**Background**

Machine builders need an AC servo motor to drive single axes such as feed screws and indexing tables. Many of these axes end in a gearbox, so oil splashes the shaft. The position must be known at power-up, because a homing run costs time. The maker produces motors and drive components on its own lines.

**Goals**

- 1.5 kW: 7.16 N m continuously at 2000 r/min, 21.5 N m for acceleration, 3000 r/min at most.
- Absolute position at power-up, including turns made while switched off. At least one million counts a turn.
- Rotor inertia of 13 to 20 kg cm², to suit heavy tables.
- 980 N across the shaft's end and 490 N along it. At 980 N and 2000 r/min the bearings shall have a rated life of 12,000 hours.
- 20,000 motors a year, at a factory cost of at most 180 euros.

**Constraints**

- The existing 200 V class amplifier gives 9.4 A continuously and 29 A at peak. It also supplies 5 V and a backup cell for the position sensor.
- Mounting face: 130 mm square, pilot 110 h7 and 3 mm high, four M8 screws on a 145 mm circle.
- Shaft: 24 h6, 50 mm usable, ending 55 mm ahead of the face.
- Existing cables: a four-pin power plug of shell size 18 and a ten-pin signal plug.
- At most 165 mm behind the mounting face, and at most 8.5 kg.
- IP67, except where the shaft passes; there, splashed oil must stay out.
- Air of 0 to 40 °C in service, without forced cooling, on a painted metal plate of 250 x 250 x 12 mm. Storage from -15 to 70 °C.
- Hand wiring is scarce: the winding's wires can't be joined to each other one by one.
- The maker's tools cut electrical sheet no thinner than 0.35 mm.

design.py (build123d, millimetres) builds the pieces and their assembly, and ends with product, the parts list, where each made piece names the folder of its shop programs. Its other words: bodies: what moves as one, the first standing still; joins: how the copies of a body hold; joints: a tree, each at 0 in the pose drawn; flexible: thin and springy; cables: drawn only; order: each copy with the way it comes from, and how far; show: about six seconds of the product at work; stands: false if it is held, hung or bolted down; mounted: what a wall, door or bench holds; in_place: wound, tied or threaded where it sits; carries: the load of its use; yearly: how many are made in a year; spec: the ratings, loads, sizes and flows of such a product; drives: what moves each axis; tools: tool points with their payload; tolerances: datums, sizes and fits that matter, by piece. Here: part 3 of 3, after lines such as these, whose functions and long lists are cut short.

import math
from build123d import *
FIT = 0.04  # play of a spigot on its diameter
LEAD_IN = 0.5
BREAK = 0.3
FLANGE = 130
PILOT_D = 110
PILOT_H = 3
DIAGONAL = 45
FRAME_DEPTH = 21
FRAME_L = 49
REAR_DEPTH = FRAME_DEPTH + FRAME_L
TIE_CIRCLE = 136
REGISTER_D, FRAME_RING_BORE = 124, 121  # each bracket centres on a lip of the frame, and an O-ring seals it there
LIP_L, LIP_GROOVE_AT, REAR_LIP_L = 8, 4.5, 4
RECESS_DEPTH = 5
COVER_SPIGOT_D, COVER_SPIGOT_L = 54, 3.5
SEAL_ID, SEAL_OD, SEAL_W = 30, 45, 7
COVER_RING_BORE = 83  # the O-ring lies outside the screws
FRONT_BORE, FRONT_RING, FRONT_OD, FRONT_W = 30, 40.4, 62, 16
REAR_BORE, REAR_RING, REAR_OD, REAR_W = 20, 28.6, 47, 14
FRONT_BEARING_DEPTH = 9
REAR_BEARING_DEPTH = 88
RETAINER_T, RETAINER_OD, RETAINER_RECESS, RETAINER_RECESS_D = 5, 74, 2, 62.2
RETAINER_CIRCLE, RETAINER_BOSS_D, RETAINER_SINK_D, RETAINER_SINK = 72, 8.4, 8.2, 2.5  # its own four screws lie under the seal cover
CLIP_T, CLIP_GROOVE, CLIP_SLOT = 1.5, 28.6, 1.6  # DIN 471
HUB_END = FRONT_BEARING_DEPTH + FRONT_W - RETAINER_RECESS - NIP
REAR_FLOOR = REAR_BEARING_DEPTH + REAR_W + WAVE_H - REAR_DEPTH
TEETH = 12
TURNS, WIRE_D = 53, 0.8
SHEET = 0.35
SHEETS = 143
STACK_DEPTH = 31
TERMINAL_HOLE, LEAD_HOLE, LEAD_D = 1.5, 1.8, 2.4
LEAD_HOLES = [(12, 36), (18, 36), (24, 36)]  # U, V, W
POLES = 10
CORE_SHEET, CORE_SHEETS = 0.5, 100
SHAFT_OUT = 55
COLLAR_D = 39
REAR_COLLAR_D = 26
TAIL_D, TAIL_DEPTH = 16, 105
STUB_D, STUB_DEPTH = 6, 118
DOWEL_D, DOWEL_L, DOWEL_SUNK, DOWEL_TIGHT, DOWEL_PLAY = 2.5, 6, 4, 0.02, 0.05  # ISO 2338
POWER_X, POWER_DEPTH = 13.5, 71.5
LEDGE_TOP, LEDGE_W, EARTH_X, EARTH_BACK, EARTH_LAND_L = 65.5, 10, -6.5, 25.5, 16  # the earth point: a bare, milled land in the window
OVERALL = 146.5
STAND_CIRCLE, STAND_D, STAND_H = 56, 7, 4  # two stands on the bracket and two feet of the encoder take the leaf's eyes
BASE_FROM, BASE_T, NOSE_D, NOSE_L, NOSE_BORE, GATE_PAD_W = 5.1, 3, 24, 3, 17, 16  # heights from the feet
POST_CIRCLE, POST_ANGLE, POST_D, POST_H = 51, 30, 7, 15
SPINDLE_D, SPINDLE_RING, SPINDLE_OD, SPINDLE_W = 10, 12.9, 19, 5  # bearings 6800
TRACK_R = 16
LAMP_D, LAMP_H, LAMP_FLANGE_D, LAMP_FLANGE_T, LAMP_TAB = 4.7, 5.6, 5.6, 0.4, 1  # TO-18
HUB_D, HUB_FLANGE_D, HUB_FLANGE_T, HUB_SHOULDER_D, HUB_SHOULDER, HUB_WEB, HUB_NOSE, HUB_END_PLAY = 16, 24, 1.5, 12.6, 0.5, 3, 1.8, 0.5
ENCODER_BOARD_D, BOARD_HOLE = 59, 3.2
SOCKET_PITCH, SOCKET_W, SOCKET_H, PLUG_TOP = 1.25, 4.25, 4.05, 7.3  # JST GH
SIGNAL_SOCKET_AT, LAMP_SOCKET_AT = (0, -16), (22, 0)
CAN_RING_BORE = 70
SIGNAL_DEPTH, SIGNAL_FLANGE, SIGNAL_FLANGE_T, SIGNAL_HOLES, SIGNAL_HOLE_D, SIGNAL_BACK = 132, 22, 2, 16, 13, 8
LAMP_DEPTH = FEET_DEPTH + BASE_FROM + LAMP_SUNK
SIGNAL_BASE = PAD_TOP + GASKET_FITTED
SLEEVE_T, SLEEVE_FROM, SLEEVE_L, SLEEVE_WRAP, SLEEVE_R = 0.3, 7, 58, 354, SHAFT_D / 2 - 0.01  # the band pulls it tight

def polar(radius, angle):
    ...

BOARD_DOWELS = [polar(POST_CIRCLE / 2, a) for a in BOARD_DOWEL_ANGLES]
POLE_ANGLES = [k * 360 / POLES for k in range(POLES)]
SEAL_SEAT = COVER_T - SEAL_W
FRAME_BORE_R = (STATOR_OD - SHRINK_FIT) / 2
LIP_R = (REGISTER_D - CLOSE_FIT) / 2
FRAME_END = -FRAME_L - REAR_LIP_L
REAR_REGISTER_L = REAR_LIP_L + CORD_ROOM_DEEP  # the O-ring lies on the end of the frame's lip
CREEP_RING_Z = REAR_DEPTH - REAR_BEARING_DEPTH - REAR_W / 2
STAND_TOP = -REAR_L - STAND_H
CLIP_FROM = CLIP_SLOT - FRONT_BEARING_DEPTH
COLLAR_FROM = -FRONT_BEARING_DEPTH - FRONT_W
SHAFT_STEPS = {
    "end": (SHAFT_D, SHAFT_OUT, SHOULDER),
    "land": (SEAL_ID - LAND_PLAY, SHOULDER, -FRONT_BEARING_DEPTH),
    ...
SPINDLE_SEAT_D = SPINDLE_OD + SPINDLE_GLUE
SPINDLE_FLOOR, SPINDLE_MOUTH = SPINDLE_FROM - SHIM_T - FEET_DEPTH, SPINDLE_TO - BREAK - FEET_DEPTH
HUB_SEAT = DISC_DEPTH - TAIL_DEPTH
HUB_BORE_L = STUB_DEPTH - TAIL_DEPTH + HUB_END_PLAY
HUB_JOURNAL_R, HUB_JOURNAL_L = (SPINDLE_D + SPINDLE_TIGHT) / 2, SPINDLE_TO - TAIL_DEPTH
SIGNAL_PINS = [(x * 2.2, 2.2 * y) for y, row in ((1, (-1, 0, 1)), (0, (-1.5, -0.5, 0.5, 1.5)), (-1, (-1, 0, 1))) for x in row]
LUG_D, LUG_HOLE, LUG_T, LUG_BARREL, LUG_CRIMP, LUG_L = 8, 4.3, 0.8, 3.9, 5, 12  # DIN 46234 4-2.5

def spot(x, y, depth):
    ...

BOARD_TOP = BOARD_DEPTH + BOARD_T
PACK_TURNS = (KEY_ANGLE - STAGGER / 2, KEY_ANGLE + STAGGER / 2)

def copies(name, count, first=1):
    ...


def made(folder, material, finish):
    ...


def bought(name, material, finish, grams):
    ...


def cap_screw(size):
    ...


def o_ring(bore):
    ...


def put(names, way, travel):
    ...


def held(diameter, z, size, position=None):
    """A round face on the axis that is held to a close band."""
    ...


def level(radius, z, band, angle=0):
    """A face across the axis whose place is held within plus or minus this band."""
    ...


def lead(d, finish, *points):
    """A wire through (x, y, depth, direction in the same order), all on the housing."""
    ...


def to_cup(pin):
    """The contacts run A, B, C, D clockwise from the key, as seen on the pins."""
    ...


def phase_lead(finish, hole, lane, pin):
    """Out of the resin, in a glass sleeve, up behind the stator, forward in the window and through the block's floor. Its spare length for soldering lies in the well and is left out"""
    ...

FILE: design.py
def earth_lead(finish, pin):
    x, y, depth, bend = POWER_X + EARTH_X, LEDGE_TOP + LUG_BARREL / 2, REAR_DEPTH + EARTH_BACK - LUG_L, 3 * LEAD_D
    return lead(LEAD_D, finish, (x, y, depth, (0, 0, -1)), (x, y + bend - 2, depth - bend, (0, 1, -0.35)), to_cup(pin))

def lamp_lead(finish, side):
    y, foot, top, x = side * SOCKET_PITCH / 2, LAMP_DEPTH - LAMP_FLANGE_T, BOARD_TOP + PLUG_TOP, LAMP_SOCKET_AT[0]
    out, bend = ENCODER_BOARD_D / 2 + 2, 2.6
    return lead(
        0.8, finish, (-TRACK_R, y, foot, (0, 0, -1)), (-TRACK_R - bend, y, foot - bend, (-1, 0, 0)), (4 - out, y, foot - bend, (-1, 0, 0)),
        (-out, y, foot + 4 - bend, (0, 0, 1)), (-out, y, top, (0, 0, 1)), (-(out + x) / 2, y, top + (out - x) / 2, (1, 0, 0)), (-x, y, top, (0, 0, -1)),
    )


def signal_lead(finish, way, pin):
    """With a bow, so that the cover lifts far enough to reach the plug."""
    x, top = (way - 2.5) * SOCKET_PITCH, BOARD_TOP + PLUG_TOP
    y, bow = SIGNAL_SOCKET_AT[1], 18
    return lead(
        0.8, finish, (pin[0], SIGNAL_BASE - SIGNAL_BACK, SIGNAL_DEPTH + pin[1], (0, -1, 0)), (bow / 2 + 1.5 * x, 22, top + 0.5, (1, -0.8, 0.3)), (bow + x, 10, top + 3, (0, -1, 0)),
        (bow / 2 + 1.5 * x, -1, top + 4.5, (-1, -0.8, 0)), (x, y + 4.5, top + 4.5, (0, -1, 0)), (x, y, top, (0, 0, -1)),
    )


FRONT, REAR, ABOVE, LEFT = [0, -1, 0], [0, 1, 0], [0, 0, 1], [-1, 0, 0]
STATOR_SHEETS, ROTOR_SHEETS = copies("Stator lamination", SHEETS), copies("Rotor lamination", CORE_SHEETS)
INSULATORS, COILS, MAGNETS = copies("Tooth insulator", 2), copies("Stator coil", TEETH), copies("Rotor magnet", 2 * POLES)
FRONT_BEARING, REAR_BEARING = (["Front bearing inner ring-1", "Front bearing outer ring-1"], ["Rear bearing inner ring-1", "Rear bearing outer ring-1"])
LINERS, WEDGES, TERMINAL_PINS = copies("Slot liner", TEETH), copies("Slot wedge", TEETH), copies("Terminal pin", 2 * TEETH)
SPINDLE_INNERS, SPINDLE_OUTERS = copies("Encoder bearing inner ring", 2), copies("Encoder bearing outer ring", 2)
CASTING = "aluminium A380"
GREASE = "polyurea ester grease 100 mm2/s, -40 to 180 C"
BLACK = "#232326 paint"

product = {
    "name": "AC servo motor 1.5 kW with oil seal and absolute encoder",
    "yearly": 20000,
    "pieces": {
        "Front bracket": made("front_bracket", CASTING, "aluminium") | {"inside": BLACK},  # its sides are black too, and only the turned faces bright
        "Seal cover": made("seal_cover", CASTING, "#8c8c8e aluminium"),
        "Frame": made("frame", CASTING, BLACK),
        "Rear bracket": made("rear_bracket", CASTING, BLACK),
        "Connector block": made("connector_block", CASTING, BLACK),
        "Encoder housing": made("encoder_housing", CASTING, "aluminium"),
        "Encoder cover": made("encoder_cover", CASTING, BLACK),
        "Shaft": made("shaft", "steel C45", "bright steel"),
        "Stator lamination": made("stator_lamination", "electrical steel M270-35A", "steel"),
        "Rotor lamination": made("rotor_lamination", "electrical steel M400-50A", "steel"),
        "Balance ring": made("balance_ring", "stainless steel 304", "stainless steel"),
        "Bearing retainer": made("bearing_retainer", "steel C45", "blackened steel"),
        "Tooth insulator": made("tooth_insulator", "PBT-GF30 V0", "#e6e0cc plastic"),
        "Connection ring": made("connection_ring", "FR4", "green"),
        "Encoder board": made("encoder_board", "FR4", "green"),
        "Encoder hub": made("encoder_hub", "stainless steel 303", "stainless steel"),
        "Encoder leaf spring": made("encoder_leaf", "stainless spring steel 301", "stainless steel") | {"flexible": True},
        "Block gasket": made("block_gasket", "rubber FKM", "black rubber"),
        "Label": made("label", "PET", "white plastic"),
        "Shaft sleeve": made("shaft_sleeve", "PET", "clear") | {"flexible": True},
        "Stator coil": bought(f"enamelled copper winding wire {WIRE_D} mm, grade 2, class F, {TURNS} turns", "copper", "copper", 36),
        "Slot liner": bought("slot insulation, class F, aramid paper on polyester film (NMN), 0.25 x 55, sold cut and creased", "aramid paper", "#f0ead2 plastic", 0.65),
        "Slot wedge": bought("slot closure, class F, aramid paper on polyester film (NMN), 0.25 x 10 x 55, sold cut and creased", "aramid paper", "#f0ead2 plastic", 0.15),
        "Terminal pin": bought("tinned brass terminal pin 1.2 x 10, knurled shank, for pressing into plastics", "brass", "tin", 0.1),
        "Stator potting": bought("two-part epoxy potting resin, mineral filled, class F, 1 W/mK", "epoxy resin", "#3a2f2a plastic", 195),
        "Rotor magnet": bought("sintered neodymium arc magnet N42SH, R40 x 3.5 x 24.8, 30 degrees", "neodymium", "nickel", 13),
        "Magnet wrap": bought("aramid yarn with epoxy resin", "aramid cord", "#c9a63c plastic", 5),
        "Front bearing inner ring": bought(f"deep groove ball bearing 6206-2Z C3, 30 x 62 x 16, high-capacity series, C 23.3 kN, {GREASE}", "bearing steel", "bright steel", 60),
        "Front bearing outer ring": bought(f"deep groove ball bearing 6206-2Z C3, 30 x 62 x 16, high-capacity series, C 23.3 kN, {GREASE}", "bearing steel", "bright steel", 140),
        "Rear bearing inner ring": bought(f"deep groove ball bearing 6204-2Z C3, 20 x 47 x 14, {GREASE}", "bearing steel", "bright steel", 32),
        "Rear bearing outer ring": bought(f"deep groove ball bearing 6204-2Z C3, 20 x 47 x 14, {GREASE}", "bearing steel", "bright steel", 74),
        "Encoder bearing inner ring": bought(f"deep groove ball bearing 6800-2Z, 10 x 19 x 5, {GREASE}", "bearing steel", "bright steel", 1.8),
        "Encoder bearing outer ring": bought(f"deep groove ball bearing 6800-2Z, 10 x 19 x 5, {GREASE}", "bearing steel", "bright steel", 3.7),
        "Oil seal": bought("rotary shaft seal 30 x 45 x 7, type A, fkm", "rubber FKM", "black rubber", 14),
        "Cover O-ring": o_ring(COVER_RING_BORE),
        "Frame O-ring": o_ring(FRAME_RING_BORE),
        "Rear bearing O-ring": o_ring(REAR_OD),
        "Encoder O-ring": o_ring(CAN_RING_BORE),
        "Sealing ring": bought("flat sealing ring DIN 7603 4 x 8 x 1, aluminium, for M4", "aluminium", "aluminium", 0.1),
        **{name: {"bought": f"ISO2338 {DOWEL_D}x{DOWEL_L}", "finish": "bright steel"} for name in ("Drive pin", "Board dowel")},
        "Retainer pin": bought("slotted spring pin ISO 8752 2 x 10, heavy duty, 2.82 kN", "spring steel", "oiled spring steel", 0.15) | {"flexible": True},
        "Circlip": bought("shaft circlip DIN 471 30 x 1.5, groove 28.6 x 1.6", "spring steel", "blackened spring steel", 3.2) | {"flexible": True},
        "Wave washer": bought("wave spring washer for bearing 6204, 46.6 x 39.2 x 0.6, 90 N", "spring steel", "bright steel", 2.3) | {"flexible": True},
        "Encoder circlip": bought("shaft circlip DIN 471 10 x 1, groove 9.6 x 1.1", "spring steel", "blackened spring steel", 0.4) | {"flexible": True},
        "Encoder wave washer": bought("wave spring washer for bearing 626, 18.6 x 15.3 x 0.25, 25 N", "spring steel", "bright steel", 0.17) | {"flexible": True},
        "Gap shim": bought("shim ring 16.5 x 18.8 x 0.3 for bearing outer rings, from a set of 0.1 to 0.6 by 0.05", "steel", "bright steel", 0.15),
        "Power receptacle": bought("circular power connector MS3102A18-10P, 4 pins, 500 V, 23 A", "aluminium", BLACK, 32),
        "Power gasket": bought("flange gasket for shell size 18, 1 mm, fkm", "rubber FKM", "black rubber", 0.6),
        "Dust cap": bought("protective cap for 1 1/8 thread, LDPE", "LDPE", "#c23a44 plastic", 3),
        "Signal receptacle": bought("circular encoder connector CMV1-R10P, 10 pins, 3 A", "zinc", "nickel", 16),
        "Signal gasket": bought("flange gasket 22 x 22, 1 mm, fkm", "rubber FKM", "black rubber", 0.3),
        "Earth lug": bought("bare crimp ring terminal DIN 46234 4-2.5, M4, 1 to 2.5 mm2", "copper, tinned", "tin", 0.7),
        "Earth lock washer": bought("spring lock washer M4, DIN 127 B, 4.1 x 7.6 x 0.9", "zinc steel", "zinc steel", 0.2),
        "Frame lock washer": bought("spring lock washer M5, DIN 7980, square section, 5.1 x 8.8 x 1.6", "zinc steel", "zinc steel", 0.5),
        "Receptacle lock washer": bought("spring lock washer M3, DIN 7980, square section, 3.1 x 5.6 x 1", "zinc steel", "zinc steel", 0.13),
        "Earth screw": {"bought": "ISO7380 M4x8", "finish": "zinc steel"},
        "Code disc": bought("glass encoder code disc 40 x 16 x 1, nonius tracks, 1024 lines", "glass", "clear", 2.6),
        "Encoder mask": bought("glass encoder reticle 4 x 4 x 0.5", "glass", "clear", 0.02),
        "Encoder LED": bought("collimated infrared LED for encoders, with lens, TO-18, 850 nm, 20 mA, to 125 C", "steel", "nickel", 0.4),
        "Photodiode array": bought("nonius photodiode array chip 5 x 5, 3.3 V, to 125 C", "plastic", "black plastic", 0.1),
        "Turn magnet": bought("ring magnet 12 x 6 x 2, magnetised across, neodymium N42SH", "neodymium", "nickel", 1.3),
        "Signal socket": bought("board socket JST BM06B-GHS-TBT, 6 ways, 1 A", "PA6", "white plastic", 0.2),
        "Signal plug": bought("crimp plug JST GHR-06V-S, 6 ways, 1 A", "PA6", "white plastic", 0.2),
        "LED socket": bought("board socket JST BM02B-GHS-TBT, 2 ways, 1 A", "PA6", "white plastic", 0.1),
        "LED plug": bought("crimp plug JST GHR-02V-S, 2 ways, 1 A", "PA6", "white plastic", 0.1),
        "Rubber band": bought("rubber band 2 x 1.8", "rubber", "#e8a070 rubber", 0.2),
        # the screws below all go in with thread lock
        "Front frame screw": cap_screw("M5x25"),
        "Rear frame screw": cap_screw("M5x35"),
        "Cover screw": cap_screw("M4x10"),
        "Retainer screw": {"bought": "ISO7380 M4x20", "finish": "zinc steel"},
        **{name: cap_screw("M3x10") for name in ("Block screw", "Receptacle screw")},
        **{name: cap_screw("M3x8") for name in ("Encoder cover screw", "Signal receptacle screw", "Hub screw, thread lock")},
        **{name: cap_screw("M3x6") for name in ("Board screw", "Leaf screw", "Encoder housing screw")},
    },
    "bodies": {
        "housing": ["Front bracket-1"],
        "rotor": [
            "Shaft-1", *ROTOR_SHEETS, *copies("Balance ring", 2), *MAGNETS, "Magnet wrap-1", FRONT_BEARING[0], REAR_BEARING[0], "Circlip-1",
            "Drive pin-1", "Encoder hub-1", *SPINDLE_INNERS, "Encoder circlip-1", "Code disc-1", "Turn magnet-1", "Hub screw, thread lock-1", "Shaft sleeve-1", "Rubber band-1",
        ],
    },
    "joins": [
        # the laminations carry a bonding varnish; the frame is shrunk on, and the rotor's stack pressed over a knurl; all glues inside, and the leads' insulation, are of class F
        *[[a, b, "glue"] for stack in (STATOR_SHEETS, ROTOR_SHEETS) for a, b in zip(stack, stack[1:])],
        *[[sheet, "Frame-1", "press"] for sheet in STATOR_SHEETS[: round((REAR_DEPTH + REAR_LIP_L - STACK_DEPTH - 2 * LEAD_IN) / SHEET)]],
        *[[name, "Shaft-1", "press"] for name in (*ROTOR_SHEETS, *copies("Balance ring", 2), FRONT_BEARING[0], REAR_BEARING[0])],
        *[[coil, name, "tie"] for coil in COILS for name in INSULATORS],
        *[[name, other, how] for k, name in enumerate(TERMINAL_PINS) for other, how in ((INSULATORS[1], "press"), (COILS[k // 2], "solder"), ("Connection ring-1", "solder"))],
        *[["Stator potting-1", name, "glue"] for name in ("Frame-1", STATOR_SHEETS[0], STATOR_SHEETS[-1], *INSULATORS, *LINERS, *WEDGES, *COILS, "Connection ring-1")],
        *[[name, ROTOR_SHEETS[CORE_SHEETS // 4 + k // POLES * CORE_SHEETS // 2], "glue"] for k, name in enumerate(MAGNETS)],  # each is bonded to all the sheets under it
        *[["Magnet wrap-1", name, "glue"] for name in MAGNETS],
        ["Retainer pin-1", "Bearing retainer-1", "press"],
        ["Drive pin-1", "Shaft-1", "press"],
        *[[name, "Encoder hub-1", "press"] for name in SPINDLE_INNERS],
        *[[name, "Encoder housing-1", "glue"] for name in SPINDLE_OUTERS],  # bonded while the wave washer preloads them
        *[[name, "Encoder housing-1", "press"] for name in copies("Board dowel", 2)],
        ["Oil seal-1", "Seal cover-1", "press"],  # its rubber case is 0.25 oversize, and drawn as fitted
        ["Code disc-1", "Encoder hub-1", "glue"],
        ["Turn magnet-1", "Encoder hub-1", "glue"],
        ["Encoder LED-1", "Encoder housing-1", "glue"],
        ["Encoder mask-1", "Photodiode array-1", "glue"],
        *[[name, "Encoder board-1", "solder"] for name in ("Photodiode array-1", "Signal socket-1", "LED socket-1")],
        *[[f"{name} plug-1", f"{name} socket-1", "press"] for name in ("Signal", "LED")],  # they latch as sold; the latch is left out
        ["Dust cap-1", "Power receptacle-1", "press"],
        ["Label-1", "Frame-1", "glue"],
        ["Shaft sleeve-1", "Shaft-1", "press"],  # it is only wrapped on, and the band squeezes it
        ["Rubber band-1", "Shaft sleeve-1", "press"],  # stretched over it
    ],
    "joints": [{"name": "shaft", "type": "hinge", "on": "housing", "moves": "rotor", "at": spot(0, 0, 0), "axis": FRONT}],
    "drives": [{"joint": "shaft", "by": [STATOR_SHEETS[SHEETS // 4], MAGNETS[0]], "rated": 7.16, "peak": 21.5, "speed": 3000 * 6, "brake": False}],
    "tools": [{"on": "Shaft-1", "at": spot(0, 0, -SHAFT_OUT), "payload_kg": 100}],  # it carries no tool: this is the 980 N allowed across the shaft's end
    # Supply, all from the servo amplifier, which holds the drivers, the overcurrent and overload trips, safe torque off and the dynamic brake:
    #   U, V, W   200 V class, 9.4 A rated, 29 A peak: contacts A, B, C of the power receptacle, three leads of 1.5 mm2, connection ring, twelve coils in star
    #   earth     contact D, a lead of 1.5 mm2, lug and screw on a bare land of the rear bracket
    #   P5, LG    5 V, 0.1 A: signal receptacle, pigtail, encoder board; its 3, and the LED by two leads
    #   BAT       3.6 V cell at the amplifier: keeps the turn count
    #   MR, MRR   the position and the encoder's temperature, for the amplifier's overheat trip, over RS-485
    #   SHD       the sixth wire: through a board screw, the encoder housing and the leaf spring to the rear bracket
    "cables": [
        phase_lead("red plastic", LEAD_HOLES[0], 1, "A"),
        phase_lead("white plastic", LEAD_HOLES[1], 4, "B"),
        phase_lead("black plastic", LEAD_HOLES[2], 7, "C"),
        earth_lead("green plastic", "D"),
        lamp_lead("red plastic", 1),
        lamp_lead("black plastic", -1),
        *[signal_lead(f"{colour} plastic", way, SIGNAL_PINS[pin]) for way, (colour, pin) in enumerate((("red", 3), ("black", 0), ("blue", 4), ("white", 5), ("orange", 2), ("grey", 6)))],
    ],
    "order": [
        {"put": ["Frame-1"]},
        {"group": "stator", "steps": [
            {"put": STATOR_SHEETS[:1]},
            *[put(sheet, REAR, 5) for sheet in STATOR_SHEETS[1:]],  # then baked under pressure
            put(INSULATORS[0], FRONT, 10),
            put(INSULATORS[1], REAR, 10),
            put(TERMINAL_PINS, REAR, 15),
            put(LINERS, REAR, 75),
            {"put": COILS, "in_place": "wound"},  # each end is wrapped on its pin and soldered
            put(WEDGES, FRONT, 75),
            put("Connection ring-1", REAR, 10),  # with its three leads; its pegs enter before the pins
        ]},
        put("@stator", REAR, 65),  # into the heated frame
        {"put": ["Stator potting-1"], "in_place": "poured"},  # under vacuum, round a mandrel; both lips of the frame are then skimmed to size from the stator's bore
        put("Frame O-ring-2", REAR, 30),
        {"group": "rear end", "steps": [{"put": ["Rear bracket-1"]}, put("Rear bearing O-ring-1", FRONT, 35)]},
        put("@rear end", REAR, 35),  # the leads are passed through its window first
        put(copies("Rear frame screw", 4), REAR, 50),
        put("Wave washer-1", FRONT, 90),
        put("Frame O-ring-1", FRONT, 10),
        {"group": "rotor and front end", "steps": [
            {"put": ["Shaft-1"]},
            put("Drive pin-1", ABOVE, 15),
            *[put(name, REAR, 95) for name in ("Balance ring-1", *ROTOR_SHEETS, "Balance ring-2")],  # the sheets go on as two baked packs
            *[put(name, [x, 0, z], 10) for name, (x, z) in zip(MAGNETS, (polar(1, a + PACK_TURNS[row]) for row in (0, 1) for a in POLE_ANGLES))],
            {"put": ["Magnet wrap-1"], "in_place": "wound"},
            {"group": "retainer", "steps": [{"put": ["Bearing retainer-1"]}, put("Retainer pin-1", FRONT, 10)]},
            put("@retainer", FRONT, 90),
            put(FRONT_BEARING, FRONT, 85),
            put("Circlip-1", FRONT, 70),
            put(REAR_BEARING, REAR, 35),
            put("Front bracket-1", FRONT, 85),
            put(copies("Retainer screw", 4), FRONT, 85),
            put("Cover O-ring-1", FRONT, 65),
            {"group": "cover", "steps": [{"put": ["Seal cover-1"]}, put("Oil seal-1", FRONT, 10)]},
            put("@cover", FRONT, 70),
            put(copies("Sealing ring", 4), FRONT, 65),
            put(copies("Cover screw", 4), FRONT, 85),
        ]},
        put("@rotor and front end", FRONT, 105),
        put(copies("Frame lock washer", 4), FRONT, 15),  # all lock washers come captive on their screws
        put(copies("Front frame screw", 4), FRONT, 40),
        put("Earth lug-1", ABOVE, 10),
        put("Earth lock washer-1", ABOVE, 10),
        put("Earth screw-1", ABOVE, 15),
        put("Block gasket-1", ABOVE, 10),
        put("Connector block-1", ABOVE, 10),
        put(copies("Block screw", 4), ABOVE, 30),
        put("Power gasket-1", ABOVE, 10),
        put("Power receptacle-1", ABOVE, 15),
        put(copies("Receptacle lock washer", 4), ABOVE, 25),
        put(copies("Receptacle screw", 4), ABOVE, 35),
        {"group": "encoder", "steps": [
            {"put": ["Encoder housing-1"]},
            put("Encoder LED-1", FRONT, 20),
            put(copies("Board dowel", 2), REAR, 10),
            put("Encoder leaf spring-1", FRONT, 10),
            put(copies("Encoder housing screw", 2), FRONT, 15),
            put("Gap shim-1", REAR, 20),  # picked with a depth gauge from the posts to the disc's seat, and from the board to its mask
            {"group": "spindle", "steps": [
                {"put": ["Encoder hub-1"]},
                put([SPINDLE_INNERS[1], SPINDLE_OUTERS[1]], FRONT, 25),
                put("Encoder wave washer-1", FRONT, 20),
                put([SPINDLE_INNERS[0], SPINDLE_OUTERS[0]], FRONT, 20),
                put("Encoder circlip-1", FRONT, 10),
                put("Turn magnet-1", REAR, 5),
            ]},
            put("@spindle", REAR, 30),
            put("Code disc-1", REAR, 10),  # its tracks are centred within 0.003 under a microscope while the hub turns in its bearings, zero toward the slot; then the bond is cured
        ]},
        put("@encoder", REAR, 20),
        put("Hub screw, thread lock-1", REAR, 20),
        put(copies("Leaf screw", 2), REAR, 25),  # tightened last, so that the leaf lies free of side load
        {"group": "board", "steps": [  # array and mask are set by camera from the dowel holes, within 0.02
            {"put": ["Encoder board-1"]}, put(["Signal socket-1", "LED socket-1"], REAR, 10), put("Photodiode array-1", FRONT, 5), put("Encoder mask-1", FRONT, 5),
        ]},
        put("@board", REAR, 10),
        put(copies("Board screw", 3), REAR, 15),
        put("Encoder O-ring-1", REAR, 35),
        put(["Signal plug-1", "LED plug-1"], REAR, 10),  # the signal plug comes on the lid's pigtail
        {"group": "encoder lid", "steps": [
            {"put": ["Encoder cover-1"]}, put("Signal gasket-1", ABOVE, 10), put("Signal receptacle-1", ABOVE, 15), put(copies("Signal receptacle screw", 4), ABOVE, 25),
        ]},
        put("@encoder lid", REAR, 35),
        put(copies("Encoder cover screw", 4), REAR, 50),
        # Phasing: the test stand drives the shaft, and writes the angle from the disc's zero to the back EMF's, and the disc's error curve, into the encoder
        put("Label-1", LEFT, 10),
        put("Dust cap-1", ABOVE, 20),
        put("Shaft sleeve-1", FRONT, 55),
        put("Rubber band-1", FRONT, 40),
    ],
    "show": [
        {"move": {"shaft": 90}, "seconds": 0.7},
        {"move": {"shaft": 180}, "seconds": 0.7},
        {"move": {"shaft": -180}, "seconds": 1.2},
        {"move": {"shaft": 900}, "seconds": 2.4, "steady": True},
        {"move": {"shaft": 720}, "seconds": 1},
    ],
    "tolerances": {  # sizes are as drawn, with each fit's play or interference in them
        "Front bracket": {
            "general": "ISO 2768-mK",
            "datums": [[0, PILOT_D / 2 + 5, 0], [PILOT_D / 2, 0, PILOT_H / 2]],
            "features": [
                held(PILOT_D, PILOT_H / 2, "h7"), held(FRONT_OD, -FRONT_BEARING_DEPTH - FRONT_W / 2, "H6", 0.03), held(REGISTER_D, LIP_L / 2 - FRAME_DEPTH, "H6", 0.03),
                held(COVER_SPIGOT_D, -RECESS_DEPTH - COVER_SPIGOT_L / 2, "H8", 0.05),
                level(FRONT_OD / 2 - 2, -FRONT_BEARING_DEPTH, 0.03), level(FRONT_OD / 2 + 2.5, -HUB_END, 0.03, -20), level(TIE_CIRCLE / 2, -FRAME_DEPTH, 0.05, 25),
            ],
        },
        "Seal cover": {"general": "ISO 2768-mK", "features": [held(COVER_SPIGOT_D - FIT, -COVER_SPIGOT_L / 2, "h8"), held(SEAL_OD, SEAL_SEAT + SEAL_W / 2, "H8", 0.05)]},
        "Bearing retainer": {"general": "ISO 2768-mK", "datums": [[0, RETAINER_CIRCLE / 2 - 3, RETAINER_T]], "features": [level(FRONT_OD / 2 - 2, RETAINER_T - RETAINER_RECESS, 0.04)]},
        "Frame": {
            "general": "ISO 2768-mK",
            "datums": [[*polar(TIE_CIRCLE / 2, 25), -FRAME_L], [FRAME_BORE_R, 0, -FRAME_L / 2]],
            "features": [
                held(2 * LIP_R, LIP_L / 4, "js6", 0.025), held(2 * LIP_R, -FRAME_L - REAR_LIP_L / 2, "js6", 0.025), held(2 * FRAME_BORE_R, -FRAME_L / 2, "JS6"),
                level(TIE_CIRCLE / 2, 0, 0.05, 25), level(LIP_R - 1, FRAME_END, 0.04),
            ],
        },
        "Rear bracket": {
            "general": "ISO 2768-mK",
            "datums": [[*polar(TIE_CIRCLE / 2, 25), 0], [REGISTER_D / 2, 0, -REAR_LIP_L / 2]],
            "features": [
                held(REGISTER_D, -REAR_LIP_L / 2, "H6"), held(REAR_OD, CREEP_RING_Z + REAR_W / 4, "H6", 0.02),
                level(REGISTER_D / 2 - 1, -REAR_REGISTER_L, 0.04), level(REAR_OD / 2 - 2, -REAR_FLOOR, 0.05), level(STAND_CIRCLE / 2 + 2.5, STAND_TOP, 0.05, DIAGONAL + 90),
            ],
        },
        "Shaft": {  # h5 on the oversize journals is the bearings' k5
            "general": "ISO 2768-mK",
            "datums": [[COLLAR_D / 2 - 2, 0, COLLAR_FROM]],
            "features": [
                *[
                    held(d, (front + rear) / 2, size)
                    for name, size in (("end", "h6"), ("land", "h8"), ("front journal", "h5"), ("core seat", "h8"), ("rear journal", "h5"), ("stub", "h6"))
                    for d, front, rear in [SHAFT_STEPS[name]]
                ],
                level(CLIP_GROOVE / 2 + BREAK, CLIP_FROM, 0.05), level(REAR_COLLAR_D / 2 - 1.5, -REAR_BEARING_DEPTH, 0.05), level(TAIL_D / 2 - 2, -TAIL_DEPTH, 0.05),
            ],
        },
        "Encoder hub": {
            "general": "ISO 2768-fH",
            "datums": [[HUB_SHOULDER_D / 2 - 0.5, 0, HUB_JOURNAL_L], [HUB_JOURNAL_R, 0, HUB_JOURNAL_L - SPINDLE_W / 2]],
            "features": [held(2 * HUB_JOURNAL_R, HUB_JOURNAL_L - SPINDLE_W / 2, "h5"), held(STUB_D, HUB_BORE_L / 2, "H7", 0.01), level(HUB_FLANGE_D / 2 - 2, HUB_SEAT, 0.02)],
        },
        "Encoder housing": {
            "general": "ISO 2768-mK",
            "datums": [[*polar(POST_CIRCLE / 2 + 2.5, POST_ANGLE), POST_H], [SPINDLE_SEAT_D / 2, 0, SPINDLE_FLOOR + SPINDLE_W]],
            "features": [
                held(SPINDLE_SEAT_D, SPINDLE_FLOOR + SPINDLE_W, "H6"), level(NOSE_BORE / 2 + 0.5, SPINDLE_FLOOR, 0.03), level(STAND_CIRCLE / 2 + 2.5, 0, 0.05, DIAGONAL + 90),
                *[{"at": [x, y, POST_H - DOWEL_SUNK / 2], "size": "H7", "position": 0.03} for x, y in BOARD_DOWELS],
            ],
        },
    },
    "carries": [{"on": ["Shaft-1"], "newtons": 980}],
    "stands": False,
    "mounted": ["Front bracket-1"],
    "spec": {
        "size": [FLANGE, OVERALL + SLEEVE_FROM + SLEEVE_L, None],
        "grams": 7300,
        "mates": [["Front bracket-1", "PCD 145"]],
        "volts": 200,
        "watts": 1500,
        "ip": 67,  # but for the shaft's passage
        "rpm": 3000,
        "celsius": [-15, 70],  # in store; it runs in air of 0 to 40
        "loads": [
            {"on": "Shaft-1", "newtons": 980, "way": [0, 0, -1], "at": spot(0, 0, -SHAFT_OUT)},
            {"on": "Shaft-1", "newtons": 490, "way": REAR, "at": spot(0, 0, -SHAFT_OUT)},
            {"joint": "shaft", "newton_metres": 21.5},
        ],
    },
}
